We supply backup equipment to small offices and need an external half-height LTO-6 tape drive that stands on a desk or shelf.
Customers write a cartridge each night and take it off site; they have no server rack.

1. We need 20,000 a year. We mould plastics, press sheet metal and assemble by hand. Our moulds can have side slides, but no unscrewing cores.
2. It takes the standard LTO-6 cartridge, 105.4 mm wide, 102 mm deep and 21.5 mm high, and winds off all 846 m of its tape (12.65 mm wide, about 6.1 µm thick). The head must reach 8.6 mm across the tape.
3. With the door shut it is at most 250 mm wide, 340 mm deep and 90 mm high. It weighs at most 4.5 kg.
4. The tape mechanism comes out as a half-height unit to SFF-8551, because we also fit it in servers: 146 mm wide, 41.3 mm high, M3 side holes 47.4 and 126.6 mm behind the bezel, 10 mm above the underside.
5. Mains is 100 to 240 V through an IEC 60320 C14 inlet, 50 W at most. Data is 6 Gb/s SAS through an SFF-8088 port. Both are at the rear.
6. It runs in rooms up to 40 °C. Air goes from front to rear and leaves at most 15 K warmer.
7. The front has a mains switch, an eject button and five status lights. A cartridge is seated within 8 s of being taken in, and stands out at least 12 mm when ejected.
8. It carries 7 kg on top, and a second unit stacked on it must not slide off.
9. A technician can recover a cartridge from a dead drive with hand tools.
10. A technician can exchange the tape mechanism with hand tools, leaving the mains wiring in place.
11. It must meet IEC 62368-1 as an earthed appliance, and EN 55032 class B.

The designer's answer:

**What the brief fixes**

The mechanism is 41.3 mm high and must hold a 21.5 mm cartridge, a reel motor below it and a loader above it. All 846 m of tape has a side area of 846,000 x 0.0061 = 5,160 mm². On a 44 mm hub that makes a pack 92 mm across. The other load cases are 69 N on the lid, a hard push on the cartridge, and 40 W of heat.

**Design decisions**

1. **The supply stands beside the tape module.** The supply is 44 x 160 x 44 mm. Above the module it would make 41.3 + 44 = 85.3 mm, and 91.9 mm with two 2.5 mm shells and 1.6 mm of steel, which is over the 90 allowed. Across the back it would give a narrower case, but it would block 44 of the 61.5 mm of inside height behind the module and take air already warmed there. Side by side, both fit a chassis 206 mm wide in shells of 220 x 298 mm.

2. **Steel shields, plastic covers.** Conductive paint inside the shells would wear at the seam each time the lid comes off, and could not carry a mains fault current. So a 1 mm galvanised chassis and a 0.6 mm shield surround the module, supply and fan, with an M4 earth stud. Fifteen phosphor bronze finger strips join the two. Along the sides the gap between neighbouring strips is 55 - 21 = 34 mm, which resonates near 4.4 GHz, above the 3 GHz fundamental of 6 Gb/s data. At the rear the fan leaves no room for strips, and with screws only beside it the gap would be 94 mm, which resonates near 1.6 GHz. So a lip of the shield presses on a conductive gasket 38 mm long over the fan, and with three shield screws and the lid's screw no gap along that edge is over 34 mm. The module is open at the front under its deck, 141 mm wide behind the plastic bezel, which would resonate near 1.1 GHz. Five screws through the board, at most 33 mm apart, join deck and bottom cover about 10 mm behind this opening. The shells are PC-ABS V0. One rear screw, two rear clips and two hooks near the front hold the lid.

3. **Reels one behind the other.** The take-up reel is 96 mm across, for the 92 mm pack. Behind a 102 mm cartridge it sets the module's length of 208 mm. At 1 N of tension a full pack asks 1 x 46 = 46 mNm of a 70 mNm motor.

4. **The cartridge comes down to the motor.** Lifting the motor instead would move 80 g and its leads, and its axis would have to return true to the head at every load. A stainless tray carries the cartridge 24 mm in and then sinks 5 mm. The cartridge lands on milled seats of the die-cast A380 deck, and the tray sinks 1 mm clear of it. With the tray raised, 0.5 mm is left between its leaf springs and the slider above, so there is no room for a longer drop.

5. **One motor does both movements.** A PA6-GF30 slider has 1 in 2 slots for the tray's four pins, and tracks in the deck hold the pins level until they reach their notches. A 20-tooth pinion of module 0.8 drives the slider: 0.4 Nm / 8 mm = 50 N, against about 25 N needed. The worm gear holds the position. A clutch slips at 0.5 Nm / 8 mm = 62 N, which limits what a push on the cartridge can do to the gears.

6. **The take-up reel does the threading.** An arm that carried the leader pin round the head would need a drive with a long travel and room to swing. Instead a small motor turns a catch 45 degrees to snap it over the pin. The reel then winds in a PET leader and draws the catch along grooves above and below the tape, clear of rollers and head.

7. **The head moves in two stages.** A stepper with an M3 x 0.5 lead screw lifts the carriage 9 mm on two ground rods and holds it without power. A voice coil then moves the head 0.3 mm each way on two flexures, 0.1 mm thick and 11.5 mm long. Their stress is 3 x 190,000 x 0.1 x 0.3 / 11.5² = 129 MPa. If the flexures covered the whole range, 4.5 mm each way, it would be over 1,900 MPa.

8. **Air goes mostly through the module.** A foam gasket seals the bay, and twelve 4.8 mm holes feed the supply directly. Louvres in bezel and door let air into the module, and a 60 mm fan draws it out at the rear.

9. **Rubber bumpers carry the stack.** Each lower bumper has a foot 2 mm high that drops into a recess 1.2 mm deep in the unit below.

**Making**

- Shells, bezel, door, buttons and light pipe: injection moulding, with draft, even walls and side slides for clips, vents and pin holes.
- Bumpers: compression-moulded EPDM.
- Shield, cradle, covers, finger strips, tray, its leaf springs and latch: progressive dies, one thickness each. The chassis is pierced in a die and its walls are folded on a brake, because the end walls lap round the corners.
- Deck: die casting with 0.4 mm of stock on the cartridge seats and motor pads, then milling, reaming and tapping.
- Slider, bridge, track, grabber, catch, chuck, reel, carriage and head holder: precision moulding. The carriage's nut thread is tapped afterwards, since our moulds have no unscrewing cores.
- Rollers are turned. Their posts are headed and ground. Pinions are sintered, and the leader is cut from film.
- Bought: supply (56 W), fan, inlet, port, switches, motors, bearings, head, voice coil, memory reader, controller chip, LEDs and gaskets.

**Assembly**

1. Press posts, rods and dowels into the deck. Fit reel motors, track, carriage, chuck and reel.
2. Fit roller springs, rollers and nuts, and set the roller heights. Lay in catch and leader.
3. Fit the bridge with both gear motors, then tray with slider, grabber and pinions, and close the top cover.
4. Fit the board, plug in the leads from below, and close the bottom cover. Add gasket and bezel.
5. Fit earth stud, finger strips, inlet, port, fan and rear gasket to the chassis, and screw it into the base. Add switch and supply.
6. Screw the module into its cradle, slide the cradle under the chassis tabs, fix it with two screws and plug it in.
7. Fit shield and lid, then test earth, insulation, writing and reading.

**Check against the brief**

1. Tooling: met, no mould needs an unscrewing core. Volume: not shown. The time to assemble a drive by hand must be worked out for 20,000 a year, and suppliers found for casting, turning and sintering, which we don't do ourselves.
2. Cartridge and tape: met. The 92 mm pack lies inside a 96 mm reel, and the carriage travels 9 mm for the 8.6 asked. Writing and reading are to be tested, and so is wear of catch and loader with a cartridge each night, over a life still to be agreed.
3. Size: met, 225 x 304 x 79 mm over bumpers and door tab, within 250 x 340 x 90. Mass: about 3.8 kg by estimate, to be weighed.
4. SFF-8551: met, 146 x 41.3 mm with the side holes as given. The bay gasket is left off for servers.
5. Power: an estimated 40 W peak, to be tested. The supply is rated for 100 to 240 V. Inlet and port: met, C14 and SFF-8088 at the rear. The 6 Gb/s link has yet to be proved.
6. Air: an estimated 4.1 l/s gives 40 / (1.2 x 1,005 x 0.0041) = 8 K of the 15 allowed, to be tested. Tape, chip and supply temperatures must be measured in a 40 °C room.
7. Controls: met, with five LEDs on the board under the light pipe. Seating: met, 34 mm of slider is 0.68 turn at 7 rpm, or 5.8 s against 8 s. Ejection: met, 16 mm beyond the bezel where 12 is the least. The door rests over the cartridge, so the user lifts it by its tab.
8. Stacking: 69 N and a 37 N drive press on the lower feet with 106 / 250 mm² = 0.42 MPa, which rubber bears. Sag of the lid is to be tested. Holding a stacked unit: met, it can shift about 2 mm before its feet stop it.
9. Dead drive: met, but slow: a full tape has (92 - 44) / 2 / 0.0061 = 3,900 layers, and takes about as many turns. Hex keys turn the reel and the loader, and a screwdriver turns the grabber. The module must come out first, because the rewinding hole is in its underside.
10. Exchange: met, with a screwdriver and a 2 mm hex key for the shield's front screws.
11. Safety and emissions: to be tested. The contacts behind the module's front opening and along the shield's rear edge stand at most 34 mm apart, and 150 / 34 = 4.4 GHz is above the 3 GHz of the data. The longest gap left between shield and chassis runs round the rear corners, from the last side strip to the first rear screw: 22 + 24 = 46 mm, which resonates near 150 / 46 = 3.3 GHz, only a little above the data. Before release the shield needs one more screw near each rear corner, which isn't in the model yet.

Two more trade-offs remain. The M3 threads in the chassis engage only 2.1 mm. In mild steel with a shear strength of 160 MPa they strip at about 0.5 x 3.14 x 3 x 2.1 x 160 = 1,600 N, so the drivers for these screws are set to 0.3 Nm, which pulls 0.3 / (0.2 x 0.003) = 500 N. The louvred door limits dust but does not seal it out.

design.py (build123d, millimetres) builds the pieces and their assembly, and ends with product, the parts list, where each made piece names the folder of its shop programs. Its other words: bodies: what moves as one, the first standing still; joins: how the copies of a body hold; joints: a tree, each at 0 in the pose drawn; stops: copies that meet at the end of a range; couples: gears, screws, belts and cables; followers: pushed along until they touch; springs: their two ends; cables: drawn only; order: each copy with the way it comes from, and how far; show: about six seconds of the product at work; slings: cloth or cord fast to two bodies; bends: pressed aside as the other moves; in_place: wound, tied or threaded where it sits; carries: the load of its use; yearly: how many are made in a year; spec: the ratings, loads, sizes and flows of such a product; tools: tool points with their payload. Part 1 of 3:

FILE: design.py
"""External half-height LTO-6 tape drive, with a cartridge loaded and the door shut."""
from functools import cache
from math import acos, atan2, cos, degrees, hypot, pi, radians, sin, sqrt, tan

from build123d import *


# Case: x from the middle, y from the front, z from the seam
CASE_W, CASE_L, SHELL_H, WALL, DRAFT = 220, 298, 36, 2.5, 2
CORNER_R, CROWN_R, REVEAL, TONGUE_H = 7, 3, 0.3, 2
BUMPER_W, BUMPER_T, BUMPER_Y, BUMPER_REACH = 34, 2.5, 38, 21.5
STACK_X, STACK_D = -16, 13.5                                # recess for the foot of a unit stacked on top
FOOT_H = 2
PEG_D, PEGS = 4, [(-9, -8), (-9, 8)]
SEAM = SHELL_H + BUMPER_T + FOOT_H
BAY_X, BAY_W, BAY_H = 25, 149.4, 44
VENT_X, VENT_PITCH, VENT_H, VENT_ROWS, VENT_DEPTH = -60, 5.5, 2.6, 4, 5.5
POWER_X, POWER_Z, POWER_D, POWER_STROKE = -83.5, -12.5, 15, 2
PANEL_W, PANEL_H = 176, 61                                  # opening for the rear panel
CLIP_W, CLIP_Z, CLIP_END, CLIP_X = 12, -11, -15, 96
HOOK_W, HOOK_RAMP = 20, 1.2                                 # the front hooks cam out as the lid is tilted up
CASE_BOSSES = [(x, y) for x in (-75, 75) for y in (25, 273)]

# Chassis and what it carries
STEEL, COVER_T, COLLAR_H = 1, 0.6, 1.1
CHASSIS_W, CHASSIS_FRONT, CHASSIS_REAR, CHASSIS_Z, CHASSIS_TOP = 206, 6, 292.6, -31, 31.5
FLOOR, PANEL_Y = CHASSIS_Z + STEEL, CHASSIS_REAR - STEEL
FINGER_T, FINGER_H, LAP = 0.15, 1.1, 10
SHIELD_XS, SHIELD_FRONT_XS, LID_SCREW_X, SHIELD_Z = (-80, -46, 82), (-66, 86), -12, 25
SEAL, SEAL_Z = (38, 4, 0.8), 28                             # conductive gasket over the fan, drawn squeezed from 1.5
FAN_X, FAN_Z, FAN, FAN_T, FAN_HOLES = 40, 1, 60, 25, 50      # seat of a 60 mm fan
INLET_X, PORT_X, SOCKET_Z = -60, -12, -10
INLET_CUT, PORT_CUT = (27.5, 20), (20, 11)                  # IEC 60320 C14 and SFF-8088
INLET_EARS, PORT_EARS, SWITCH_EARS = 20, 15, 13
AIR_D, AIR_PITCH = 4.8, 6
SUPPLY_X, SUPPLY_Y, SUPPLY, SUPPLY_FEET = -77, 140, (44, 160, 44), 85
EARTH = (-85, 250)
CRADLE_FRONT, CRADLE_REAR = 42, 230
CRADLE_SCREWS = [(BAY_X + x, 223) for x in (-60, 60)]
LANCE_W, LANCE_L, LANCE_H = 20, 10, 2.1
LANCES = [(BAY_X + x, CRADLE_FRONT + 0.5) for x in (-50, 50)]

# Tape module: x from its middle, y from the back of the bezel, z from its underside
MODULE_W, MODULE_L, MODULE_H, MODULE_Y = 146, 208, 41.3, 4.5    # SFF-8551 half-height
SIDE_YS, SIDE_Z = (47.4, 126.6), 10                         # SFF-8551 side holes, M3
BEZEL_W, BEZEL_H, BEZEL_T, BEZEL_WALL = 148, 42.3, 6, 2
HINGE_Y, HINGE_Z, HINGE_R, HINGE_PIN, PIN_BORE, PIN_L = -5.6, 39.7, 2, 1.5, 1.42, 20
DOOR_W, DOOR_Z, DOOR_FRONT, DOOR_BACK = 108, 14, -6.45, -4
LOUVRE_PITCH, LOUVRE_GAP = 4.8, 2.2
LAMP_XS, LAMP_Z, LAMP_D = [-37 + 10 * k for k in range(5)], 9.3, 3
LAMP_PLAY = 0.3                                             # round the light pipe's outer ends
EJECT_X, EJECT_Z, EJECT_W, EJECT_H = 19, 9.4, 16, 5
EJECT_GAP, EJECT_STROKE = 0.4, 0.3                          # free play and the switch's travel

# Inside the module
polar = lambda at, r, angle: (at[0] + r * cos(radians(angle)), at[1] + r * sin(radians(angle)))
DECK_Z, DECK_TOP, WALL_TOP, LEFT_TOP = 7, 9, MODULE_H - COVER_T, 33.5
DIMPLE_D, DIMPLE_H = 6.4, 2.4
BOARD_Z, BOARD_T = COVER_T + DIMPLE_H, 1.6
BOARD_TOP = BOARD_Z + BOARD_T
BOARD_SCREWS = [(-60, 10), (-30, 10), (0, 10), (33, 10), (62, 11), (-60, 105), (62, 78), (-59, 187), (2, 197), (60, 186)]
COVER_SCREWS = [(65, 15), (65, 66), (65, 196), (-65, 196), (-65, 116)]
SAS_X, SAS_W, SAS_H, CHIP_AT, CHIP = -30, 44, 5, (48, 32), 17   # SFF-8482 plug; controller chip
READER_AT, READER = (14, 14.2), (18, 11, 4.4)               # reader for the cartridge's memory chip
SNAP_X, SNAP_Y, TOP_SNAP_XS, TOP_SNAP_Y, TOP_SNAP_Z = 70.1, 12, (-56, 33), 10, WALL_TOP - 0.15
CART_W, CART_L, CART_H = 105.4, 102, 21.5                   # LTO cartridge, ECMA-319
CART_X, CART_Y, CART_Z = -14, 2, 11
TAPE_W, TAPE_Z = 12.65, CART_Z + CART_H / 2
DATUM_XS, DATUM_Y, DATUM_D, PAD_Y, STOCK = (CART_X - 44, CART_X + 44), 94, 4.4, 20, 0.4
LEADER_PIN, LEADER_PIN_D = (35.7, 97.5), 1.5
LEAD_HOLES = (54, 13), (57, 67), (57, 166)                  # load motor, grabber motor, stepper

# Loader
TRAVEL, DROP, CAM_RUN, OVERTRAVEL = 24, 5, 10, 1            # the tray sinks on below the seated cartridge
STROKE = TRAVEL + CAM_RUN
TRAY_T, TRAY_FRONT, TRAY_HALF, TRAY_FLOOR, TRAY_LIP = 0.8, 26, CART_W / 2 + 0.4, CART_Z - OVERTRAVEL, CART_Z + CART_H + 0.3
LEAF_T, LEAF_X, LEAF_Y = 0.3, 47, 34
LATCH_Y, LATCH_Z, LATCH_W, BAR_XS, BAR_Y = 92, 13.3, 5, (30, 38), 92
CAM_YS, CAM_Z, CAM_D, CAM_L, CAM_SLOT = (37, 68), 21, 4, 5, 4.1
SLIDER_HALF, SLIDER_T, SLIDER_Z, SLIDER_TOP = 56, 1.2, 13, WALL_TOP - 0.1
SLIDER_FRONT, SLIDER_REAR, CHEEK_END = STROKE + 1, 108, 84
RAIL_X, RAIL_YS, RAIL_W, TAIL_X, TAIL_END, GUIDE_PLAY = CART_X + SLIDER_HALF + 1, (46, 55), 1.8, 10, 200, 0.16
BRIDGE_Z, BRIDGE_T, BRIDGE_SCREWS = 33.5, 1.5, [*((67.6, y) for y in (*SIDE_YS, 175)), (40.5, 202)]
TOOTH, BACKLASH, PINION_N, SECTOR_N, GEAR_Z, GEAR_H = 0.8, 0.12, 20, 32, 36.8, 3.4
PITCH, RACK_X, RACK_Z = pi * TOOTH, 47.6, BRIDGE_Z + BRIDGE_T + 0.2
SHAFT_D, SHAFT_FLAT, MOTOR_HOLES = 3, 1, 4.5
GEAR_MOTORS = (13, 18, 15, 20), (10, 14, 13, 16)            # loader and grabber: gearbox, and the length of the motor

# Tape path
CATCH_L, CATCH_ANGLE, CATCH_FLAT, CATCH_BACK, CATCH_WEB, CATCH_MID = 11.5, 58, 1.3, 2, (3.6, -8.2), -5
CLAW_Z, CATCH_Z, GUIDE_Z, KEY_Z, GROOVE_Z = 6.9, 8, 8.5, 9.9, 10.15     # from the middle of the tape
KEY_W, KEY_L, SPINDLE_D, GRAB_TURN, MESH, STOP_R, STOP_D = 1.8, 4.6, 5, 45, -35, 8, 2.4
GRABBER = polar(LEADER_PIN, CATCH_L, CATCH_ANGLE)
PINIONS = [(RACK_X + TOOTH * PINION_N / 2 + 0.1, 51), polar(GRABBER, TOOTH * (PINION_N + SECTOR_N) / 2 + 0.1, MESH)]
CHUCK, REEL = (CART_X, CART_Y + CART_L / 2), (-20, 155.5)
REEL_D, HUB_D, FLANGE_GAP, FLANGE_T, FLANGE_TAPER, LEADER_T = 96, 44, 13.2, 1.55, 0.25, 0.15
HUB_WALL, HUB_RIBS, HUB_RIB, WELL_D = 2, 8, 1.1, 19          # the well takes the rotor's screw and its driver
HUB_FLAT = HUB_D / 2 - CATCH_FLAT - CATCH_BACK - LEADER_T
FLAT_ANGLE = acos(2 * HUB_FLAT / HUB_D)
MOTOR_D, PILOT_D, EAR_R, EAR_Z, ROTOR_D, ROTOR_FLAT, ROTOR_TOP, WEB = 52, 12, 30, 4, 8, 3.2, 11, 1.4
EARS = [polar(at, EAR_R, a) for at in (CHUCK, REEL) for a in (30, 150, 270)]
ROLLER_D, ROLLER_RIM, ROLLER_FACE, ROLLER_H, ROLLER_BORE = 12, 13.6, 12.7, 14.7, 6.99
FLANGE_LAND, FLANGE_LEAD, AIR_GROOVES, AIR_GROOVE = 0.15, 0.5, range(-4, 5), (0.4, 0.15)
BEARING_D, BEARING_W, BEARING_FLANGE, BEARING_LIP, BALL_D, BALL_CIRCLE = 7, 3, 0.8, 0.4, 1.2, 4.8
POST_D, POST_Z, POST_TOP, POST_L, POST_THREAD, POST_HEAD = 3, 5.7, 9.7, 27.6, 4, (6, 0.8)
POST_SEAT, POST_LAND, POST_JOURNAL = 3.5, (3.53, 3.5), POST_D - 0.01
HEAD_AT, HEAD, HEAD_SPAN, HEAD_WRAP = (43.7, 143.5), (4, 6, 22), 22, 0.8       # the head stands HEAD_WRAP into the tape's line
beside_head = lambda x, y: (HEAD_AT[0] + x, HEAD_AT[1] + y)
ROLLERS = [*(beside_head(HEAD_WRAP - ROLLER_D / 2, y) for y in (-HEAD_SPAN, HEAD_SPAN)), (34.5, 179.5), (23.5, 190)]
TRACK_R, TRACK_WALL, TRACK_T, GROOVE_WS = 13.5, 1.3, 1.5, (2.1, 3.1)           # grooves below and above the tape
TRACK = [(polar(GRABBER, 7, CATCH_ANGLE), 0), (polar(polar(GRABBER, 9.2, CATCH_ANGLE), TRACK_R, CATCH_ANGLE + 90), TRACK_R),
         (beside_head(9.3, 0.3), -TRACK_R), ((35.5, 166), TRACK_R), ((20, 176), 24.5), ((-12, 182.4), 0)]
DOWELS, TRACK_SCREWS = [(57, 114), (51, 186)], [(57, 107), (49, 193.5), (-9, 193)]
AT_GRABBER = Pos(*GRABBER) * Rot(0, 0, CATCH_ANGLE)
PARKED = AT_GRABBER * Rot(0, 0, GRAB_TURN)
# Cartridge home in the tray, write protection, tray down, catch parked
SENSORS = [(29, CART_Y + CART_L - TRAVEL - 0.4), (-47, 13), (-50, 84), polar(GRABBER, 2 - CATCH_L, CATCH_ANGLE + GRAB_TURN)]

# Head positioner: x and y from the head's face, z from the carriage's foot
HEAD_STROKE, FINE_STROKE, SCREW_D, SCREW_LEAD = 9, 0.3, 3, 0.5
ROD_D, ROD_L, ROD_Z, MAIN_ROD, SIDE_ROD, STEPPER, STEPPER_EAR = 3, 30, 5, (12, 10.5), (12, -11), (20.5, 11.5), 9
CARRIAGE_Z, CARRIAGE_L, CARRIAGE_T, ROOF_Z = 10.5, 24, 1.5, 9.5
CARRIAGE_H, HEAD_Z = BRIDGE_Z - HEAD_STROKE - CARRIAGE_Z, TAPE_Z - HEAD_STROKE / 2 - CARRIAGE_Z
FLEXURE_T, FLEXURE_XS, FLEXURE_END, FLEXURE_ZS = 0.1, (8, 19.5), 23, (HEAD_Z - 6, HEAD_Z + 6)
FLEXURE_PEG, FLEXURE_PEGS = 1.4, [(6, 0), (21.2, -1.4), (21.2, 1.4)]
COIL_X, COIL_Z, COIL_D, COIL_BORE, CUP_D = 13.2, 2.9, 6.6, 5.4, 9.5
HEAD_WINDOW = (-0.7, 18.5), (-6.7, 6.7)                     # for the head's two flex circuits
RODS, STEPPER_SCREW = [beside_head(*p) for p in (MAIN_ROD, SIDE_ROD)], beside_head(STEPPER[0], STEPPER[1] + STEPPER_EAR)

CUT = Mode.SUBTRACT
X, Y, Z = Vector(1, 0, 0), Vector(0, 1, 0), Vector(0, 0, 1)
BUMPER_PLACES = [Pos(s * CASE_W / 2, y) * Rot(0, 0, 90 - 90 * s) for s in (1, -1) for y in (BUMPER_Y, CASE_L - BUMPER_Y)]
CLIPS = [*((place, HOOK_W, HOOK_RAMP) for place in BUMPER_PLACES[::2]), *((Pos(x, CASE_L) * Rot(0, 0, 90), CLIP_W, 0) for x in (-CLIP_X, CLIP_X))]


# Features
def front(y):
    """The plane of x and z at y; it looks to the front."""
    return Plane.XZ.offset(-y)


def block(xs, ys, zs, draft=0, along=Z, mode=Mode.ADD):
    """A box between two values of each axis. With draft it narrows from the first value of `along` to the second."""
    spans, k = [xs, ys, zs], tuple(along).index(1)
    (root, tip), (u0, u1), (v0, v1) = spans.pop(k), *map(sorted, spans)
    foot, top = ([(*p[:k], level, *p[k:]) for p in ((u0 + less, v0 + less), (u1 - less, v0 + less), (u1 - less, v1 - less), (u0 + less, v1 - less))]
                 for level, less in ((root, 0), (tip, abs(tip - root) * tan(radians(draft)))))
    faces = [foot, top, *([foot[i - 1], foot[i], top[i], top[i - 1]] for i in range(4))]
    add(Solid(Shell([Face(Wire.make_polygon(corners)) for corners in faces])), mode=mode)


def peg(at, d, length, way=Z, draft=0, mode=Mode.ADD):
    """A round boss or hole from `at` along `way`."""
    plane, less = Plane(at, z_dir=way), length * tan(radians(draft))
    add(Solid.make_cone(d / 2, d / 2 - less, length, plane) if draft else Solid.make_cylinder(d / 2, length, plane), mode=mode)


def prism(plane, corners, length, mode=Mode.ADD):
    add(Solid.extrude(plane * Face(Wire.make_polygon(corners)), plane.z_dir * length), mode=mode)


def turned(corners, mode=Mode.ADD):
    """A ring or disc about z, from (radius, z) corners."""
    add(Solid.revolve(Plane.XZ * Face(Wire.make_polygon(corners)), 360, Axis.Z), mode=mode)


def folded(plane, corners, t, r, width):
    """Sheet of thickness t, left of a line through the corners, with inner bend radius r."""
    points = [Vector(p) for p in corners]
    lefts = [Z.cross(b - a).normalized() for a, b in zip(points, points[1:])]
    with BuildSketch() as section:
        with BuildLine():
            for side in (0, t):
                start = points[0] + lefts[0] * side
                for corner, a, b in zip(points[1:], lefts, lefts[1:]):
                    reach = r + t if a.cross(b).Z > 0 else -r
                    centre = corner + (a + b) * (reach / (1 + a.dot(b)))
                    arc = ThreePointArc(*(centre + way * (side - reach) for way in (a, (a + b).normalized(), b)))
                    Line(start, arc @ 0)
                    start = arc @ 1
                Line(start, points[-1] + lefts[-1] * side)
            for k in (0, -1):
                Line(points[k], points[k] + lefts[k] * t)
        make_face()
    add(Solid.extrude(plane * section.face(), plane.z_dir * width))


def collar(at, way):
    """An extruded hole, tapped M3, on the face at `at`."""
    peg(at, 3 + STEEL, COLLAR_H, way)
    peg(Vector(at) - way * STEEL, 3, STEEL + COLLAR_H, way, mode=CUT)


def dimple(at, way):
    """A seat for the head of an M2.5 screw, raised from the face at `at`."""
    peg(at, DIMPLE_D + 2 * DIMPLE_H, DIMPLE_H, way, 45)
    peg(Vector(at) - way * COVER_T, DIMPLE_D + 2 * DIMPLE_H, DIMPLE_H, way, 45, CUT)
    peg(at, 2.9, DIMPLE_H, way, mode=CUT)


def keyed_bore(d, flat, z0, z1):
    """A bore with a flat toward +y."""
    with BuildSketch(Plane.XY.offset(z0)) as section:
        Circle(d / 2)
        with Locations((0, flat + d / 2)):
            Rectangle(d, d, mode=CUT)
    extrude(section.sketch, z1 - z0, Z, mode=CUT)


def hex_socket(plane, flats, depth):
    extrude(plane * Face(Wire.make_polygon([polar((0, 0), flats / sqrt(3), 60 * k) for k in range(6)])), depth, plane.z_dir, mode=CUT)


def belt(wheels):
    """The straight runs between circles (a negative radius turns right), each with its normal to the right."""
    runs = []
    for (a, ra), (b, rb) in zip(wheels, wheels[1:]):
        span = Vector(b) - Vector(a)
        out = span.normalized().rotate(Axis.Z, -degrees(acos((ra - rb) / span.length)))
        runs.append((Vector(a) + out * ra, Vector(b) + out * rb, out))
    return runs


def band(wheels, offsets, wrap=0):
    """A strip round the circles, between two offsets to the right; it ends `wrap` degrees round the last."""
    runs, (hub, r) = belt(wheels), wheels[-1]
    last = runs[-1][2].rotate(Axis.Z, wrap)
    with BuildSketch(mode=Mode.PRIVATE) as strip:
        with BuildLine():
            for t in offsets:
                for (a, b, out), (centre, radius), onward in zip(runs, wheels[1:], [run[2] for run in runs[1:]] + [last]):
                    Line(a + out * t, b + out * t)
                    if radius:
                        RadiusArc(b + out * t, Vector(centre) + onward * (radius + t), -radius - t)
            Line(*[runs[0][0] + runs[0][2] * t for t in offsets])
            Line(*[Vector(hub) + last * (r + t) for t in offsets])
        make_face()
    return strip.sketch


def louvres(xs, z, count, face, depth):
    """Slats that slope out and down, each under an air slot."""
    for low in (z + k * LOUVRE_PITCH for k in range(count)):
        top = low + LOUVRE_PITCH - 0.7
        prism(Plane.YZ.offset(xs[0]), [(face - 1, low), (face, low), (face + depth - 0.7, top - LOUVRE_GAP), (face + depth + 1, top - LOUVRE_GAP),
                                       (face + depth + 1, top), (face - 1, top)], xs[1] - xs[0], CUT)


# Case
@cache
def shell_form(inset, reach=SHELL_H):
    """The outside of a shell, or the room inside it."""
    with BuildPart() as form:
        with BuildSketch(), Locations((0, CASE_L / 2)):
            RectangleRounded(CASE_W - 2 * inset, CASE_L - 2 * inset, CORNER_R - inset)
        extrude(amount=reach - inset, taper=DRAFT)
        fillet(form.edges().group_by(Axis.Z)[-1], max(CROWN_R - inset, 1))
    return form.part


def rim(inset, gap, z0, z1, mode):
    """The tongue of the base or its rebate in the lid; it leaves out the clips."""
    with BuildSketch(Plane.XY.offset(z0)) as ring:
        with Locations((0, CASE_L / 2)):
            RectangleRounded(CASE_W - 2 * inset, CASE_L - 2 * inset, CORNER_R - inset)
            RectangleRounded(CASE_W - 2 * gap, CASE_L - 2 * gap, CORNER_R - gap, mode=CUT)
        for place, width, _ in CLIPS:
            with Locations(place):
                Rectangle(12, width + 2 * inset, mode=CUT)
    extrude(ring.sketch, z1 - z0, Z, mode=mode)


def openings(side):
    """What both shells have: vent slots, the bay, the rear opening and holes for the bumpers' pegs."""
    with BuildSketch(front(-1)) as slots:
        with Locations(*[(VENT_X, side * VENT_PITCH * (k + 1)) for k in range(VENT_ROWS)]):
            Rectangle(CASE_W / 4, VENT_H, align=(Align.MAX, Align.CENTER))
        with Locations((POWER_X, POWER_Z)):
            Circle(POWER_D / 2 + 2, mode=CUT)
    extrude(slots.sketch, VENT_DEPTH + 1, Y, mode=CUT)
    block((BAY_X - BAY_W / 2, BAY_X + BAY_W / 2), (-1, 5), (-BAY_H / 2, BAY_H / 2), mode=CUT)
    block((-PANEL_W / 2, PANEL_W / 2), (CASE_L - 5, CASE_L + 1), (-PANEL_H / 2, PANEL_H / 2), mode=CUT)
    with Locations(*[place * Pos(*p) for place in BUMPER_PLACES for p in PEGS]):
        peg((0, 0, side * SHELL_H), PEG_D, WALL, Z * -side, mode=CUT)


def make_lid():
    ceiling = SHELL_H - WALL
    with BuildPart() as lid:
        add(shell_form(0))
        add(shell_form(WALL), mode=CUT)
        split(bisect_by=Plane.XY.offset(REVEAL))
        rim(1.15, WALL + 1, 0, TONGUE_H, CUT)
        openings(1)
        block((-87.5, -74.5), (1.9, 4.5), (ceiling + 0.5, TONGUE_H), 0.5)       # backs the middle of the vent slots
        for place, width, ramp in CLIPS:                                        # two front hooks and two rear clips
            with Locations(place):
                block((-4.7, -1.4), (-width / 2, width / 2), (ceiling + 0.5, CLIP_END), 0.5)
                tip = CLIP_Z - 0.8 * ramp
                prism(front(width), [(0, REVEAL), (-3.05, REVEAL), (-3.05, tip + ramp), (-2.2, tip), (-2.2, tip - 0.6), (-3.2, CLIP_END), (0, CLIP_END)], 2 * width, CUT)
        seat = CHASSIS_REAR + COVER_T                                           # tab for the rear screw
        block((LID_SCREW_X - 6, LID_SCREW_X + 6), (seat - 0.1, CASE_L - 0.9), (ceiling + 0.5, SHIELD_Z - 5), 0.5)
        peg((LID_SCREW_X, CASE_L, SHIELD_Z), 6.6, CASE_L - seat - 2, -Y, mode=CUT)
        peg((LID_SCREW_X, CASE_L, SHIELD_Z), 3.4, 6, -Y, mode=CUT)
    return lid.part


def make_base():
    with BuildPart() as base:
        add(shell_form(0).mirror(Plane.XY))
        add(shell_form(WALL).mirror(Plane.XY), mode=CUT)
        split(bisect_by=Plane.XY.offset(-REVEAL), keep=Keep.BOTTOM)
        rim(1.3, WALL, -REVEAL, TONGUE_H, Mode.ADD)
        openings(-1)
        peg((POWER_X, -1, POWER_Z), POWER_D + 0.6, 6, Y, mode=CUT)
        for place, width, _ in CLIPS:                                           # windows for the lid's barbs
            with Locations(place):
                block((-4, 1), (-width / 2, width / 2), (CLIP_END - 0.5, CLIP_Z + 0.1), mode=CUT)
        with Locations(*CASE_BOSSES):
            peg((0, 0, WALL - SHELL_H), 11, CHASSIS_Z + SHELL_H - WALL, Z, 2)
            peg((0, 0, -SHELL_H), 7, 3.2, Z, 2, CUT)
            peg((0, 0, -SHELL_H), 3.4, 6, mode=CUT)
    return base.part

@cache
def bumper():
    lean, shell = tan(radians(DRAFT)), Pos(-CASE_W / 2, -BUMPER_Y) * shell_form(0)
    with BuildPart() as strap:
        folded(front(BUMPER_W / 2), [(-BUMPER_REACH - 1, SHELL_H), (-SHELL_H * lean, SHELL_H), (-0.15 * lean, 0.15)], BUMPER_T, CROWN_R, BUMPER_W)
        with BuildSketch():
            Ellipse(BUMPER_REACH, BUMPER_W / 2 - 0.01)
        extrude(amount=SEAM, mode=Mode.INTERSECT)
        fillet([e for e in strap.edges().filter_by(GeomType.BSPLINE) if e.length > 2 * BUMPER_T and e.distance_to(shell) > 2], 0.6)
        with Locations(*PEGS):
            peg((0, 0, SHELL_H), PEG_D, WALL - 0.3, -Z)
    return strap.part


def make_upper_bumper():
    with BuildPart() as upper:
        add(bumper())
        peg((STACK_X, 0, SHELL_H + BUMPER_T), STACK_D, 1.2, -Z, 15, CUT)
    return upper.part

def make_lower_bumper():
    with BuildPart() as lower:
        add(bumper().mirror(Plane.XY))
        peg((STACK_X, 0, FOOT_H - SEAM), STACK_D - 3.5, FOOT_H, -Z, 15)
    return lower.part


def make_power_button():
    """Its face lies at z = 0 and looks down."""
    with BuildPart() as cap:
        peg((0, 0, 4.5), POWER_D, 4.5, -Z, 1)
        fillet(cap.edges().sort_by(Axis.Z)[0], 1)
        peg((0, 0, 4.5), POWER_D + 2, 1)                                        # keeps it behind the wall
        peg((0, 0, 5.5), POWER_D - 3, 3.5, -Z, 1, CUT)
        peg((0, 0, 2), 6.4, 3.5, Z, 1)
        block((-1.63, 1.63), (-1.63, 1.63), (3, 5.5), mode=CUT)
        peg((0, 0, 0), 3.6, 0.5, Z, 30, CUT)
    return cap.part


FAN_SCREWS = [(FAN_X + a * FAN_HOLES / 2, FAN_Z + b * FAN_HOLES / 2) for a in (-1, 1) for b in (-1, 1)]
CHASSIS_COLLARS = [*(((x, y, FLOOR), Z) for x, y in CASE_BOSSES),
                   *(((x, y, CHASSIS_Z), -Z) for x, y in CRADLE_SCREWS),
                   *(((SUPPLY_X, SUPPLY_Y + s * SUPPLY_FEET, CHASSIS_Z), -Z) for s in (-1, 1)),
                   *(((POWER_X + s * SWITCH_EARS, CHASSIS_FRONT, POWER_Z), -Y) for s in (-1, 1)),
                   *(((INLET_X + s * INLET_EARS, PANEL_Y, SOCKET_Z), -Y) for s in (-1, 1)),
                   *(((x, PANEL_Y, SHIELD_Z), -Y) for x in (*SHIELD_XS, LID_SCREW_X)),
                   *(((x, CHASSIS_FRONT + STEEL, SHIELD_Z), Y) for x in SHIELD_FRONT_XS)]
OVER_FAN = FAN_X - FAN / 2 - 2, FAN_X + FAN / 2 + 4


def make_chassis():
    half, ledge = CHASSIS_W / 2, CHASSIS_TOP - FINGER_H
    with BuildPart() as pan:
        folded(front(CHASSIS_REAR - 2.5), [(-half, CHASSIS_TOP), (-half, CHASSIS_Z), (half, CHASSIS_Z), (half, CHASSIS_TOP)], STEEL, STEEL, CHASSIS_REAR - CHASSIS_FRONT - 5)
        folded(Plane.YZ.offset(2.5 - half), [(CHASSIS_FRONT + 13, ledge), (CHASSIS_FRONT, ledge), (CHASSIS_FRONT, CHASSIS_Z), (CHASSIS_REAR, CHASSIS_Z), (CHASSIS_REAR, ledge)],
               STEEL, STEEL, CHASSIS_W - 5)
        for y, s in ((CHASSIS_FRONT, 1), (CHASSIS_REAR, -1)):                   # the end walls lap round the corners
            x = s * (half + FINGER_H)
            folded(Plane.XY.offset(CHASSIS_Z + 4), [(-x, y + s * LAP), (-x, y), (x, y), (x, y + s * LAP)], STEEL, STEEL, ledge - CHASSIS_Z - 8)
        block((OVER_FAN[0] + 1, OVER_FAN[1] - 1), (PANEL_Y, CHASSIS_REAR), (ledge, CHASSIS_TOP))      # meets the shield between its rear tabs
        with BuildSketch(front(CHASSIS_FRONT)):
            with Locations((BAY_X, 0)):
                RectangleRounded(BEZEL_W + 0.8, BEZEL_H + 0.8, 0.5)
            with Locations((POWER_X, POWER_Z)):
                Circle(POWER_D / 2 + 1.75)
            with Locations((SUPPLY_X, 8)), GridLocations(AIR_PITCH, AIR_PITCH, 6, 2):       # the supply's share of the air; the rest passes the module
                Circle(AIR_D / 2)
        extrude(amount=-STEEL, mode=CUT)
        with BuildSketch(front(CHASSIS_REAR)):
            for x, size in ((INLET_X, INLET_CUT), (PORT_X, PORT_CUT)):
                with Locations((x, SOCKET_Z)):
                    RectangleRounded(*size, 1)
            with Locations(*[(PORT_X + s * PORT_EARS, SOCKET_Z) for s in (-1, 1)]):
                Circle(1.7)
            with Locations(*FAN_SCREWS):
                Circle(2.3)
            grid = [(AIR_PITCH * (i + j / 2), AIR_PITCH * j * sqrt(3) / 2) for i in range(-7, 8) for j in range(-4, 5)]
            with Locations((FAN_X, FAN_Z)), Locations(*[p for p in grid if hypot(*p) < FAN / 2 - 2]):
                Circle(AIR_D / 2)
        extrude(amount=STEEL, mode=CUT)
        peg((*EARTH, CHASSIS_Z), 4, STEEL, mode=CUT)
        for at, way in CHASSIS_COLLARS:
            collar(at, way)
        with Locations(*[(x, y - LANCE_L / 2, CHASSIS_Z) for x, y in LANCES]):  # tabs that hold the cradle's front edge
            block((-LANCE_W / 2, LANCE_W / 2), (0, LANCE_L), (0, STEEL), mode=CUT)
            folded(Plane.YZ.offset(-LANCE_W / 2), [(-1, 0), (0.2, 0), (0.2 + LANCE_H, LANCE_H), (LANCE_L - 0.9, LANCE_H)], STEEL, 0.2, LANCE_W)
    return pan.part


def make_shield():
    half, top, rear = CHASSIS_W / 2 + FINGER_H + COVER_T, CHASSIS_TOP + COVER_T, CHASSIS_REAR + COVER_T
    fore, low = CHASSIS_FRONT - COVER_T, SHIELD_Z - 5
    with BuildPart() as shield:
        folded(front(CHASSIS_REAR - 1.25), [(half, low), (half, top), (-half, top), (-half, low)], COVER_T, COVER_T, CHASSIS_REAR - CHASSIS_FRONT - 2.5)
        for x0, x1 in ((-100, OVER_FAN[0]), (OVER_FAN[1], 100)):
            folded(Plane.YZ.offset(x0), [(rear, low), (rear, top), (rear - 10, top)], COVER_T, COVER_T, x1 - x0)
            folded(Plane.YZ.offset(x0), [(fore + 10, top), (fore, top), (fore, low + 1.7)], COVER_T, COVER_T, x1 - x0)
        back = rear + SEAL[2]                                                   # lip over the rear gasket, flared to slide on
        folded(Plane.YZ.offset(FAN_X - SEAL[0] / 2 - 1), [(back + 1, SEAL_Z - 3.3), (back, SEAL_Z - 2.3), (back, top), (back - 10, top)], COVER_T, COVER_T, SEAL[0] + 2)
        for xs, y in (((*SHIELD_XS, LID_SCREW_X), rear), (SHIELD_FRONT_XS, CHASSIS_FRONT)):
            for x in xs:
                peg((x, y, SHIELD_Z), 3.4, COVER_T, -Y, mode=CUT)
    return shield.part


def make_finger_strip():
    with BuildPart() as strip:
        folded(Plane.YZ.offset(-10.5), [(0, 0), (3.2, 0), (9.8, FINGER_H - FINGER_T + 0.015), (11.2, FINGER_H - 0.55)], FINGER_T, 0.6, 21)
        with GridLocations(5.5, 0, 3, 1):
            block((-0.5, 0.5), (2.6, 12), (0, 2), mode=CUT)
    return strip.part


def make_cradle():
    half, hole_z = MODULE_W / 2 + STEEL, SIDE_Z - MODULE_H / 2
    with BuildPart() as cradle:
        folded(front(CRADLE_REAR), [(-half, hole_z + 8), (-half, FLOOR), (half, FLOOR), (half, hole_z + 8)], STEEL, STEEL, CRADLE_REAR - CRADLE_FRONT)
        for y in SIDE_YS:
            peg((-half, MODULE_Y + y, hole_z), 3.4, 2 * half, X, mode=CUT)
        for x, y in CRADLE_SCREWS:
            peg((x - BAY_X, y, FLOOR), 3.4, STEEL, mode=CUT)
    return cradle.part


# Front of the module
DOOR_XS = (CART_X - DOOR_W / 2, CART_X + DOOR_W / 2)
TORSION_R, TORSION_WIRE, TORSION_PITCH, TORSION_TURNS, TORSION_LEG = 1, 0.3, 0.35, 16.25, 5    # door spring
TORSION_AT, TORSION_L = DOOR_XS[0] + 0.4, TORSION_TURNS * TORSION_PITCH
SPRING_ROOM = DOOR_XS[0] + TORSION_L + 1.1


def make_bezel():
    half, low, top, face = BEZEL_W / 2, (MODULE_H - BEZEL_H) / 2, (MODULE_H + BEZEL_H) / 2, -BEZEL_T
    left, right, back = DOOR_XS[0] - 0.3, DOOR_XS[1] + 0.3, face + BEZEL_WALL
    with BuildPart() as bezel:
        block((-half, half), (0, face), (low, top), 0.6, Y)
        peg((0.1 - half, HINGE_Y, HINGE_Z), 2 * HINGE_R, BEZEL_W - 0.2, X)
        block((left, right), (face - 2, DOOR_BACK), (DOOR_Z - 0.3, top + 1), mode=CUT)                      # the door's recess
        block((left, right), (face, HINGE_Y + HINGE_R + 0.3), (HINGE_Z - 2.6, top + 1), mode=CUT)
        block((CART_X - CART_W / 2 - 0.7, CART_X + CART_W / 2 + 0.7), (DOOR_BACK - 0.1, 0.1), (TRAY_FLOOR + DROP - 0.5, CART_Z + DROP + CART_H + 0.8), 0.6, Y, CUT)
        block((2.4 - SNAP_X, SNAP_X - 2.4), (0, back), (low + 2, DOOR_Z - 1.1), 1, Y, CUT)              # cored from the back
        block((right + 1.5, half - 1.5), (0, face + 3.2), (7.5, HINGE_Z - 2.4), 1, Y, CUT)
        block((1.5 - half, left - 1.5), (0, back), (8.5, HINGE_Z - 2.4), 1, Y, CUT)
        louvres((43.5, 70.5), 8.7, 5, face, 3.2)
        for xs in ((-half - 1, left + 1), (right - 1, half + 1)):                                           # seats of the hinge pins
            block(xs, (1, HINGE_Y), (HINGE_Z - 0.87, HINGE_Z + 0.87), 0.6, Y, CUT)
            peg((xs[0], HINGE_Y, HINGE_Z), HINGE_PIN + 0.1, xs[1] - xs[0], X, mode=CUT)
        block((TORSION_AT + TORSION_L - 1, TORSION_AT + TORSION_L + 1), (back, 1), (HINGE_Z + TORSION_R - TORSION_WIRE / 2, top + 1), mode=CUT)  # seat of the spring's leg
        for x in LAMP_XS:
            peg((x, face, LAMP_Z), LAMP_D, BEZEL_WALL, Y, mode=CUT)
            peg((x, face, LAMP_Z), LAMP_D + 1.2, 0.6, Y, 45, CUT)
        with BuildSketch(front(face)), Locations((EJECT_X, EJECT_Z)):
            RectangleRounded(EJECT_W + 0.5, EJECT_H + 0.5, 1.4)
        extrude(amount=-BEZEL_WALL, mode=CUT)
        block((29, 30.4), (face, face - 2), (EJECT_Z - 3, EJECT_Z + 3), 3, Y)                               # guard beside the button
        for s in (-1, 1):                                                                                   # side snaps
            block((s * (SNAP_X - 1.6), s * (SNAP_X + 1.1)), (0, SNAP_Y + 4), (COVER_T + 0.15, 6.6), 0.6, Y)
            prism(Plane.XY, [(s * x, y) for x, y in ((half, 0), (SNAP_X, 0), (SNAP_X, SNAP_Y), (SNAP_X + 1, SNAP_Y), (SNAP_X + 1, SNAP_Y + 0.8),
                                                     (SNAP_X - 0.3, SNAP_Y + 4), (half, SNAP_Y + 4))], 7, CUT)
        for x in TOP_SNAP_XS:                                                                               # snaps in the top cover
            block((x - 4, x + 4), (0, TOP_SNAP_Y + 3.3), (TOP_SNAP_Z - 1.3, MODULE_H + 0.1), 0.6, Y)
            prism(Plane.YZ.offset(x - 4), [(0, top), (0, TOP_SNAP_Z), (TOP_SNAP_Y, TOP_SNAP_Z), (TOP_SNAP_Y, MODULE_H - 0.05), (TOP_SNAP_Y + 0.8, MODULE_H - 0.05),
                                           (TOP_SNAP_Y + 3.3, TOP_SNAP_Z - 0.3), (TOP_SNAP_Y + 3.3, top)], 8, CUT)
    return bezel.part


def make_door():
    left, right = DOOR_XS
    with BuildPart() as door:
        with BuildSketch(front(DOOR_BACK)) as plate:
            Polygon((left, DOOR_Z), (right, DOOR_Z), (right, HINGE_Z), (left, HINGE_Z), align=None)
            fillet(plate.vertices().group_by(Axis.Y)[0].sort_by(Axis.X)[-1], 2)
        extrude(amount=DOOR_BACK - DOOR_FRONT)
        peg((left, HINGE_Y, HINGE_Z), 2 * HINGE_R, DOOR_W, X)
        block((left, SPRING_ROOM), (-9, 0), (HINGE_Z - 2.4, HINGE_Z + 3), mode=CUT)                         # room for the spring
        louvres((CART_X - 47, CART_X + 47), 24, 2, DOOR_FRONT, DOOR_BACK - DOOR_FRONT)
        block((9, CART_X + 47), (DOOR_FRONT, DOOR_FRONT + 0.2), (DOOR_Z + 2.6, 22.6), mode=CUT)             # field for a label
        for x in (CART_X - 23, CART_X + 23):                                                                # ribs behind the slats
            block((x - 0.6, x + 0.6), (DOOR_BACK - 1, DOOR_BACK), (24, 34))
        prism(Plane.YZ.offset(left), [(DOOR_FRONT, DOOR_Z + 1.6), (DOOR_FRONT - 0.8, DOOR_Z + 0.8), (DOOR_FRONT - 0.8, DOOR_Z), (DOOR_FRONT, DOOR_Z)], DOOR_W - 2)
        prism(Plane.YZ.offset(left), [(DOOR_FRONT, DOOR_Z + 2.5), (-10.2, 12), (-9, 10.8), (-6.2, DOOR_Z), (-6.2, DOOR_Z + 2.5)], 26)   # finger tab
        prism(front(-6.1), [(left + 26, DOOR_Z), (left + 23, 10), (left + 27, 10)], 5, CUT)
        peg((-BEZEL_W / 2, HINGE_Y, HINGE_Z), PIN_BORE, PIN_L + 0.5, X, mode=CUT)
        peg((right, HINGE_Y, HINGE_Z), PIN_BORE, 6.5, -X, mode=CUT)
    return door.part


def make_door_spring():
    with BuildPart() as spring:
        peg((-TORSION_WIRE / 2, 0, 0), 2 * TORSION_R + TORSION_WIRE, TORSION_L + TORSION_WIRE, X)
        peg((-1, 0, 0), 2 * TORSION_R - TORSION_WIRE, TORSION_L + 2, X, mode=CUT)
        peg((0.01, 0.01 - TORSION_R, 0), TORSION_WIRE - 0.01, TORSION_LEG, -Z)
        peg((TORSION_L - 0.01, 0, TORSION_R - 0.01), TORSION_WIRE - 0.01, TORSION_LEG, Y)
    return spring.part


def make_light_pipe():
    back = BEZEL_WALL - BEZEL_T
    with BuildPart() as pipe:
        block((LAMP_XS[0] - 3, LAMP_XS[-1] + 3), (back, back + 1.4), (5.8, 7.4), 1, Y)
        with Locations(*[(x, 0) for x in LAMP_XS]):
            block((-1.8, 1.8), (back, 1.5), (5.8, LAMP_Z + 1.8), 1, Y)
            prism(Plane.YZ.offset(-2), [(2, LAMP_Z - 2), (2, LAMP_Z + 2), (-2, LAMP_Z + 2)], 4, CUT)        # mirror over the LED
        for x in LAMP_XS:                                                                                   # only the middle end is pressed in
            peg((x, back, LAMP_Z), LAMP_D + (0.05 if x == LAMP_XS[2] else -LAMP_PLAY), BEZEL_WALL - 0.6, -Y)
    return pipe.part


def make_eject_button():
    """The face of its flange lies at z = 0, and the cap stands below."""
    with BuildPart() as button:
        with BuildSketch():
            RectangleRounded(EJECT_W, EJECT_H, 1.2)
        extrude(amount=-4, taper=1)
        fillet(button.edges().group_by(Axis.Z)[0], 0.6)
        block((-EJECT_W / 2 - 1.5, EJECT_W / 2 + 1.5), (-3.2, 3.1), (0, 1))
        for s in (-1, 1):
            block((s * 0.7, s * (EJECT_W / 2 - 1.3)), (-1.2, 1.2), (1, -2.6), 1, mode=CUT)
    return button.part


# Tape mechanism
FLOOR_TAPS = (BOARD_SCREWS, BOARD_TOP), (EARS, EAR_Z), ([*TRACK_SCREWS, STEPPER_SCREW], 5.4)
DECK_TAPS = [*(((x, y, z), Z, 2.5, None) for places, z in FLOOR_TAPS for x, y in places),
             *(((x, y, BRIDGE_Z), -Z, 2.5, 7) for x, y in BRIDGE_SCREWS), *(((x, y, WALL_TOP - DIMPLE_H), -Z, 2.5, 7) for x, y in COVER_SCREWS),
             *(((s * MODULE_W / 2, y, SIDE_Z), X * -s, 3, 7) for s in (-1, 1) for y in SIDE_YS)]
SAS_NOTCH = (SAS_X - SAS_W / 2 - 2, SAS_X + SAS_W / 2 + 2), (MODULE_L - 10, MODULE_L + 2), (0, 12), 3
SEAT_D = ROD_D - 0.03                                       # press fit of rods and dowels, and the stepper's pilot
FACED, FACED_D = ((EARS, EAR_Z), (ROLLERS, POST_Z)), 8
DECK_SEATS = ([*RODS, *DOWELS, beside_head(*STEPPER)], SEAT_D), (ROLLERS, POST_SEAT), ([CHUCK, REEL], PILOT_D)

@cache
def deck_casting():
    half, track = MODULE_W / 2, CAM_Z + DROP - CAM_D / 2
    guide, stop = CART_X + SLIDER_HALF + 0.3, CAM_YS[1] + CAM_D / 2 + 0.1
    with BuildPart() as deck:
        block((-half, half), (0, MODULE_L), (DECK_Z, WALL_TOP), 1)
        block((-half, half), (0, MODULE_L), (DECK_Z, COVER_T), 2)
        block((2 - half, half - 2), (-5, MODULE_L - 2), (WALL_TOP, DECK_TOP), 1.5, mode=CUT)
        block((2.4 - half, half - 2.4), (-5, MODULE_L - 2.4), (COVER_T, DECK_Z), 3, mode=CUT)
        fillet([e for e in deck.edges() if abs(e.center().X) < half - 2 and 1 < e.center().Y < MODULE_L - 2 and abs(e.center().Z - DECK_Z - 1) < 1.1], 0.8)
        block((-48, 28), (-1, 1.9), (DECK_TOP, DECK_Z), 4, mode=CUT)                        # backs the light pipe
        block((EJECT_X - 5, EJECT_X + 5), (-1, 4.8), (DECK_TOP, DECK_Z), 4, mode=CUT)
        block((-half - 2, 2.5 - half), (-5, MODULE_L + 2), (WALL_TOP + 1, LEFT_TOP), 1.5, mode=CUT)     # for the cover's flange
        block(*SAS_NOTCH, mode=CUT)
        for x in (*range(-54, 28, 9), 54):                                                  # air slots above the floor, and the air's way along the board
            block((x - 2.8, x + 2.8), (MODULE_L - 4, MODULE_L + 2), (WALL_TOP, 15), 1.8, mode=CUT)
        block((48, 68), (-1, 7), (DECK_TOP, DECK_Z), 4, mode=CUT)
        for x in range(9, 64, 9):
            block((x - 2.8, x + 2.8), (MODULE_L - 4, MODULE_L + 2), (COVER_T, DECK_Z - 1.2), 3, mode=CUT)
        # Runners and stops for the slider, and tracks with notches for the tray's pins
        for x0, x1 in ((1 - half, CART_X - SLIDER_HALF + 1.85), (guide - 2.15, guide + 2)):
            block((x0, x1), (0.1, CHEEK_END + 3.3), (DECK_TOP, SLIDER_Z), 3)
            for ys in ((0.4, CAM_YS[0] + (CAM_SLOT - CAM_D) / 2 - STROKE), (CHEEK_END, CHEEK_END + 3)):
                block((x0 + 0.25, x1 - 0.25), ys, (SLIDER_Z, SLIDER_Z + 2), 1)
        block((guide, guide + 3.2), (2, stop + 3.8), (DECK_TOP, track + 6), 1.5)
        for xs in ((-half - 2, -half + 5), (guide - 2, guide + 5)):
            block(xs, (-5, stop + 0.55), (WALL_TOP + 1, track), 1.5, mode=CUT)
            for y in CAM_YS:
                block(xs, (y - CAM_D / 2 - 0.2, y + CAM_D / 2 + 0.2), (track, track - DROP), 1.5, mode=CUT)
            y = CAM_YS[0] + 0.8                                                             # only the rear notches stop the tray
            prism(Plane.YZ.offset(xs[0]), [(y, track - DROP), (y + CAM_RUN, track), (y, track)], xs[1] - xs[0], CUT)
        for x in DATUM_XS:                                                                  # the cartridge's seats and locating pins
            for y in (PAD_Y, DATUM_Y):
                peg((x, y, DECK_TOP), 7, CART_Z + STOCK - DECK_TOP, Z, 5)
            peg((x, DATUM_Y, CART_Z + STOCK), DATUM_D + 2 * STOCK, 2 - STOCK, Z, 43)
        for places, top in ((BRIDGE_SCREWS[:-1], BRIDGE_Z), (COVER_SCREWS, WALL_TOP - DIMPLE_H)):
            for x, y in places:
                s = 1 if x > 0 else -1
                block((x - s * 3.3, s * (half - 0.6)), (y - 3.1, y + 3.1), (DECK_TOP, top), 1.3)
        x, y = BRIDGE_SCREWS[-1]
        block((x - 3.1, x + 3.1), (y - 3.3, MODULE_L - 0.6), (DECK_TOP, BRIDGE_Z), 1.3)
        for places, d, low in ((BOARD_SCREWS, 6.2, BOARD_TOP), (EARS, 6.2, EAR_Z - STOCK), (FLOOR_TAPS[2][0], 6.2, FLOOR_TAPS[2][1]),
                               (ROLLERS, 7.2, POST_Z - STOCK), (RODS + DOWELS, 6.2, ROD_Z)):
            with Locations(*places):
                peg((0, 0, DECK_Z), d, DECK_Z - low, -Z, 4)
        for places, d, top in ((RODS, 6.2, CARRIAGE_Z), (ROLLERS, 7.2, POST_TOP)):
            with Locations(*places):
                peg((0, 0, DECK_TOP), d, top - DECK_TOP, Z, 4)
        for at, d in ((CHUCK, PILOT_D - 2 * STOCK), (REEL, PILOT_D - 2 * STOCK), *((p, 5) for p in (*SENSORS, *LEAD_HOLES))):
            peg((*at, DECK_TOP), d, DECK_TOP - DECK_Z, -Z, 7, CUT)
        for at, window in ((HEAD_AT, HEAD_WINDOW), (READER_AT, [(-side / 2 - 1.2, side / 2 + 1.2) for side in READER[:2]])):
            with Locations(at):
                block(*window, (DECK_TOP, DECK_Z), 7, mode=CUT)
        for s in (-1, 1):                                                                   # notches for the bezel's snaps
            block((s * (half - 5), s * (half + 1)), (SNAP_Y - 0.25, SNAP_Y + 6), (COVER_T, DECK_Z), 2, mode=CUT)
    return deck.part


def make_deck():
    with BuildPart() as deck:
        add(deck_casting())
        for places, z in FACED:
            with Locations(*places):
                peg((0, 0, z), FACED_D, 1, -Z, mode=CUT)
        for x in DATUM_XS:
            peg((x, PAD_Y, CART_Z), FACED_D, 1, mode=CUT)
            with Locations((x, DATUM_Y, CART_Z)):
                turned([(DATUM_D / 2, 0), (4, 0), (4, 2), (DATUM_D / 2, 2)], CUT)
        for at, way, d, depth in DECK_TAPS:
            peg(at, d, depth or DECK_TOP - at[2], way, mode=CUT)
        for places, d in DECK_SEATS:
            with Locations(*places):
                peg((0, 0, 0), d, CARRIAGE_Z, mode=CUT)
    return deck.part


def make_top_cover():
    half = MODULE_W / 2
    with BuildPart() as cover:
        block((2 * COVER_T - half, half - 0.4), (0.3, MODULE_L - 0.5), (WALL_TOP, MODULE_H))
        for end, low in ((CAM_YS[1], CAM_Z + DROP - 1.5), (MODULE_L - 0.5, LEFT_TOP + 0.5)):
            folded(front(end), [(2 - half, MODULE_H), (-half, MODULE_H), (-half, low)], COVER_T, COVER_T, end - 0.3)
        for x in TOP_SNAP_XS:
            block((x - 4.5, x + 4.5), (TOP_SNAP_Y - 0.25, TOP_SNAP_Y + 4), (WALL_TOP, MODULE_H), mode=CUT)
        for x, y in COVER_SCREWS:
            dimple((x, y, WALL_TOP), -Z)
        peg((*PINIONS[1], WALL_TOP), 4.5, COVER_T, mode=CUT)                                # to turn the grabber by hand
    return cover.part


def make_bottom_cover():
    with BuildPart() as cover:
        with BuildSketch(), Locations((0, MODULE_L / 2)):
            RectangleRounded(MODULE_W - 0.6, MODULE_L - 0.6, 1)
        extrude(amount=COVER_T)
        for x, y in BOARD_SCREWS:
            dimple((x, y, COVER_T), Z)
        peg((*CHUCK, 0), 4.5, COVER_T, mode=CUT)                                            # to rewind by hand
    return cover.part


BOARD_XS, BOARD_YS, BOARD_CUT, BOARD_HOLE = (-67, 67), (-2, 204), 2 * EAR_R + 8, 2.7
REEL_LEADS, LEAD_PASS = ((CHUCK, 115), (REEL, 240)), 6
REEL_PLUGS = [polar(at, BOARD_CUT / 2 + 7, a) for at, a in REEL_LEADS]
LOAD_PLUG, GRAB_PLUG, STEP_PLUG = ((x + dx, y + dy) for (x, y), (dx, dy) in zip(LEAD_HOLES, ((-8, -3), (3, -8), (0, 8))))
COIL_PLUG, HEAD_PLUGS = beside_head(5, -12), [beside_head(x, 0) for x in (-5, -11)]


def make_controller_board():
    with BuildPart() as board:
        block(BOARD_XS, BOARD_YS, (0, BOARD_T))
        for places, d in (((CHUCK, REEL), BOARD_CUT), (BOARD_SCREWS, BOARD_HOLE), (LEAD_HOLES, LEAD_PASS)):
            with Locations(*places):
                peg((0, 0, 0), d, BOARD_T, mode=CUT)
        with BuildSketch(), Locations(beside_head(sum(HEAD_WINDOW[0]) / 2, 0)):
            RectangleRounded(*(b - a for a, b in HEAD_WINDOW), 1)
        extrude(amount=BOARD_T, mode=CUT)
    return board.part


def make_tray():
    """Its origin lies under the middle of the cartridge's width."""
    half, low, lip, rear = TRAY_HALF + TRAY_T, TRAY_FLOOR - TRAY_T, TRAY_LIP + TRAY_T, CART_Y + CART_L
    with BuildPart() as tray:
        folded(front(LEAF_Y + 12), [(5 - LEAF_X, lip), (-half, lip), (-half, low), (half, low), (half, lip), (LEAF_X - 5, lip)], TRAY_T, TRAY_T, LEAF_Y + 12 - TRAY_FRONT)
        folded(front(76), [(-half, lip - 2 * TRAY_T), (-half, low), (half, low), (half, lip - 2 * TRAY_T)], TRAY_T, TRAY_T, 76 - TRAY_FRONT)
        block((-half + 2 * TRAY_T, half - 2 * TRAY_T), (TRAY_FRONT, DATUM_Y - 6), (low, TRAY_FLOOR))
        folded(Plane.YZ.offset(-30), [(rear - 20, low), (rear + TRAY_T, low), (rear + TRAY_T, CART_Z + 10)], TRAY_T, TRAY_T, 56)     # the cartridge's stop
        # A bar enters the notch under the cartridge, and stops any other way round short of the sensor; a flange below the tape opens the shutter
        folded(Plane.YZ.offset(BAR_XS[0]), [(rear - 20, low), (BAR_Y, low), (BAR_Y, CART_Z + 2.5)], TRAY_T, TRAY_T, BAR_XS[1] - BAR_XS[0])
        folded(front(DATUM_Y - 6), [(half - 8, low), (half, low), (half, 12.4)], TRAY_T, TRAY_T, 13)
        folded(front(DATUM_Y - 6), [(half, 12), (half, 15), (half - 2.8, 15)], TRAY_T, TRAY_T, 8.5)
        with BuildSketch(Plane.XY.offset(low)), Locations((0, CHUCK[1])):                   # clears the chuck, and its screw all along the travel
            Circle(22)
            Rectangle(8, TRAVEL + 4, align=(Align.CENTER, Align.MIN))
        extrude(amount=TRAY_T, mode=CUT)
        for y in CAM_YS:
            peg((-half, y, CAM_Z), CAM_D + 0.05, 2 * half, X, mode=CUT)
    return tray.part


def make_tray_spring():
    nose = CART_Z + CART_H - TRAY_LIP - TRAY_T
    with BuildPart() as leaf:
        folded(Plane.YZ.offset(-4), [(0, 0), (12.5, 0), (28.5, nose - 0.02), (31, nose + 0.6)], LEAF_T, 1.5, 8)
    return leaf.part


def make_cartridge_latch():
    """Its nose drops into the notch in the cartridge's side."""
    wall = -TRAY_HALF - TRAY_T
    with BuildPart() as latch:
        folded(Plane.XY, [(wall, -28), (wall, -6), (wall + 3, 0), (wall + 0.3, 2.2)], LEAF_T, 2, LATCH_W)
    return latch.part


RAIL_SLOT = (RAIL_X - 1, RAIL_X + 1), (RAIL_YS[0] - 0.5, RAIL_YS[1] + STROKE + 0.5), (SLIDER_TOP, RACK_Z), 0.5


def make_cam_slider():
    """The bridge guides it at two places far apart: by a rail behind the rack, and by the rib under its tail. Rail, rib and cams are greased."""
    left, right, under, root = CART_X - SLIDER_HALF, CART_X + SLIDER_HALF, SLIDER_TOP - SLIDER_T, RACK_X - 1.25 * TOOTH
    teeth = [PINIONS[0][1] + k * PITCH for k in range(-2, 16)]
    rack_end, notch, slope = RAIL_SLOT[1][1] + 2.5, STROKE + TOP_SNAP_Y + 5, DROP / CAM_RUN
    flank = lambda height: PITCH / 4 - height * tan(radians(20))
    with BuildPart() as slider:
        prism(Plane.XY.offset(under), [(left, SLIDER_FRONT), (left + 6, SLIDER_FRONT), (left + 6, notch), (right - 4, notch), (right - 4, SLIDER_FRONT), (right, SLIDER_FRONT),
                                       (right, rack_end), (right - 8, rack_end), (TAIL_X + 18, SLIDER_REAR), (TAIL_X + 5, TAIL_END), (TAIL_X - 5, TAIL_END),
                                       (TAIL_X - 35, SLIDER_REAR), (left, CHEEK_END)], SLIDER_T)
        block((TAIL_X - RAIL_W / 2, TAIL_X + RAIL_W / 2), (SLIDER_REAR + 12, TAIL_END), (under, RACK_Z + 1.3))
        for x, s in ((left, 1), (right, -1)):
            prism(front(CHEEK_END), [(x, SLIDER_Z), (x + s * 1.5, SLIDER_Z), (x + s * 1.8, under), (x, under)], CHEEK_END - SLIDER_FRONT)
        block((right - 1.8, root), (RAIL_SLOT[1][0] - 3.5, rack_end), (RACK_Z, SLIDER_TOP))
        block(*RAIL_SLOT, mode=CUT)
        with Locations(*[(RACK_X, y) for y in teeth]):
            prism(Plane.XY.offset(RACK_Z), [(-1.25 * TOOTH, -flank(-1.25 * TOOTH)), (TOOTH, -flank(TOOTH)), (TOOTH, flank(TOOTH)), (-1.25 * TOOTH, flank(-1.25 * TOOTH))], SLIDER_TOP - RACK_Z)
        with BuildSketch(Plane.YZ):                                                         # cam slots, open below to go over the tray's pins
            for y in CAM_YS:
                knee = Vector(y - CAM_D / 2, CAM_Z - slope * CAM_D / 2)
                for end in (Vector(y + CAM_RUN, CAM_Z + DROP), Vector(knee.X, SLIDER_Z)):
                    SlotCenterPoint((knee + end) / 2, end, CAM_SLOT)
        extrude(amount=MODULE_W, both=True, mode=CUT)
    return slider.part
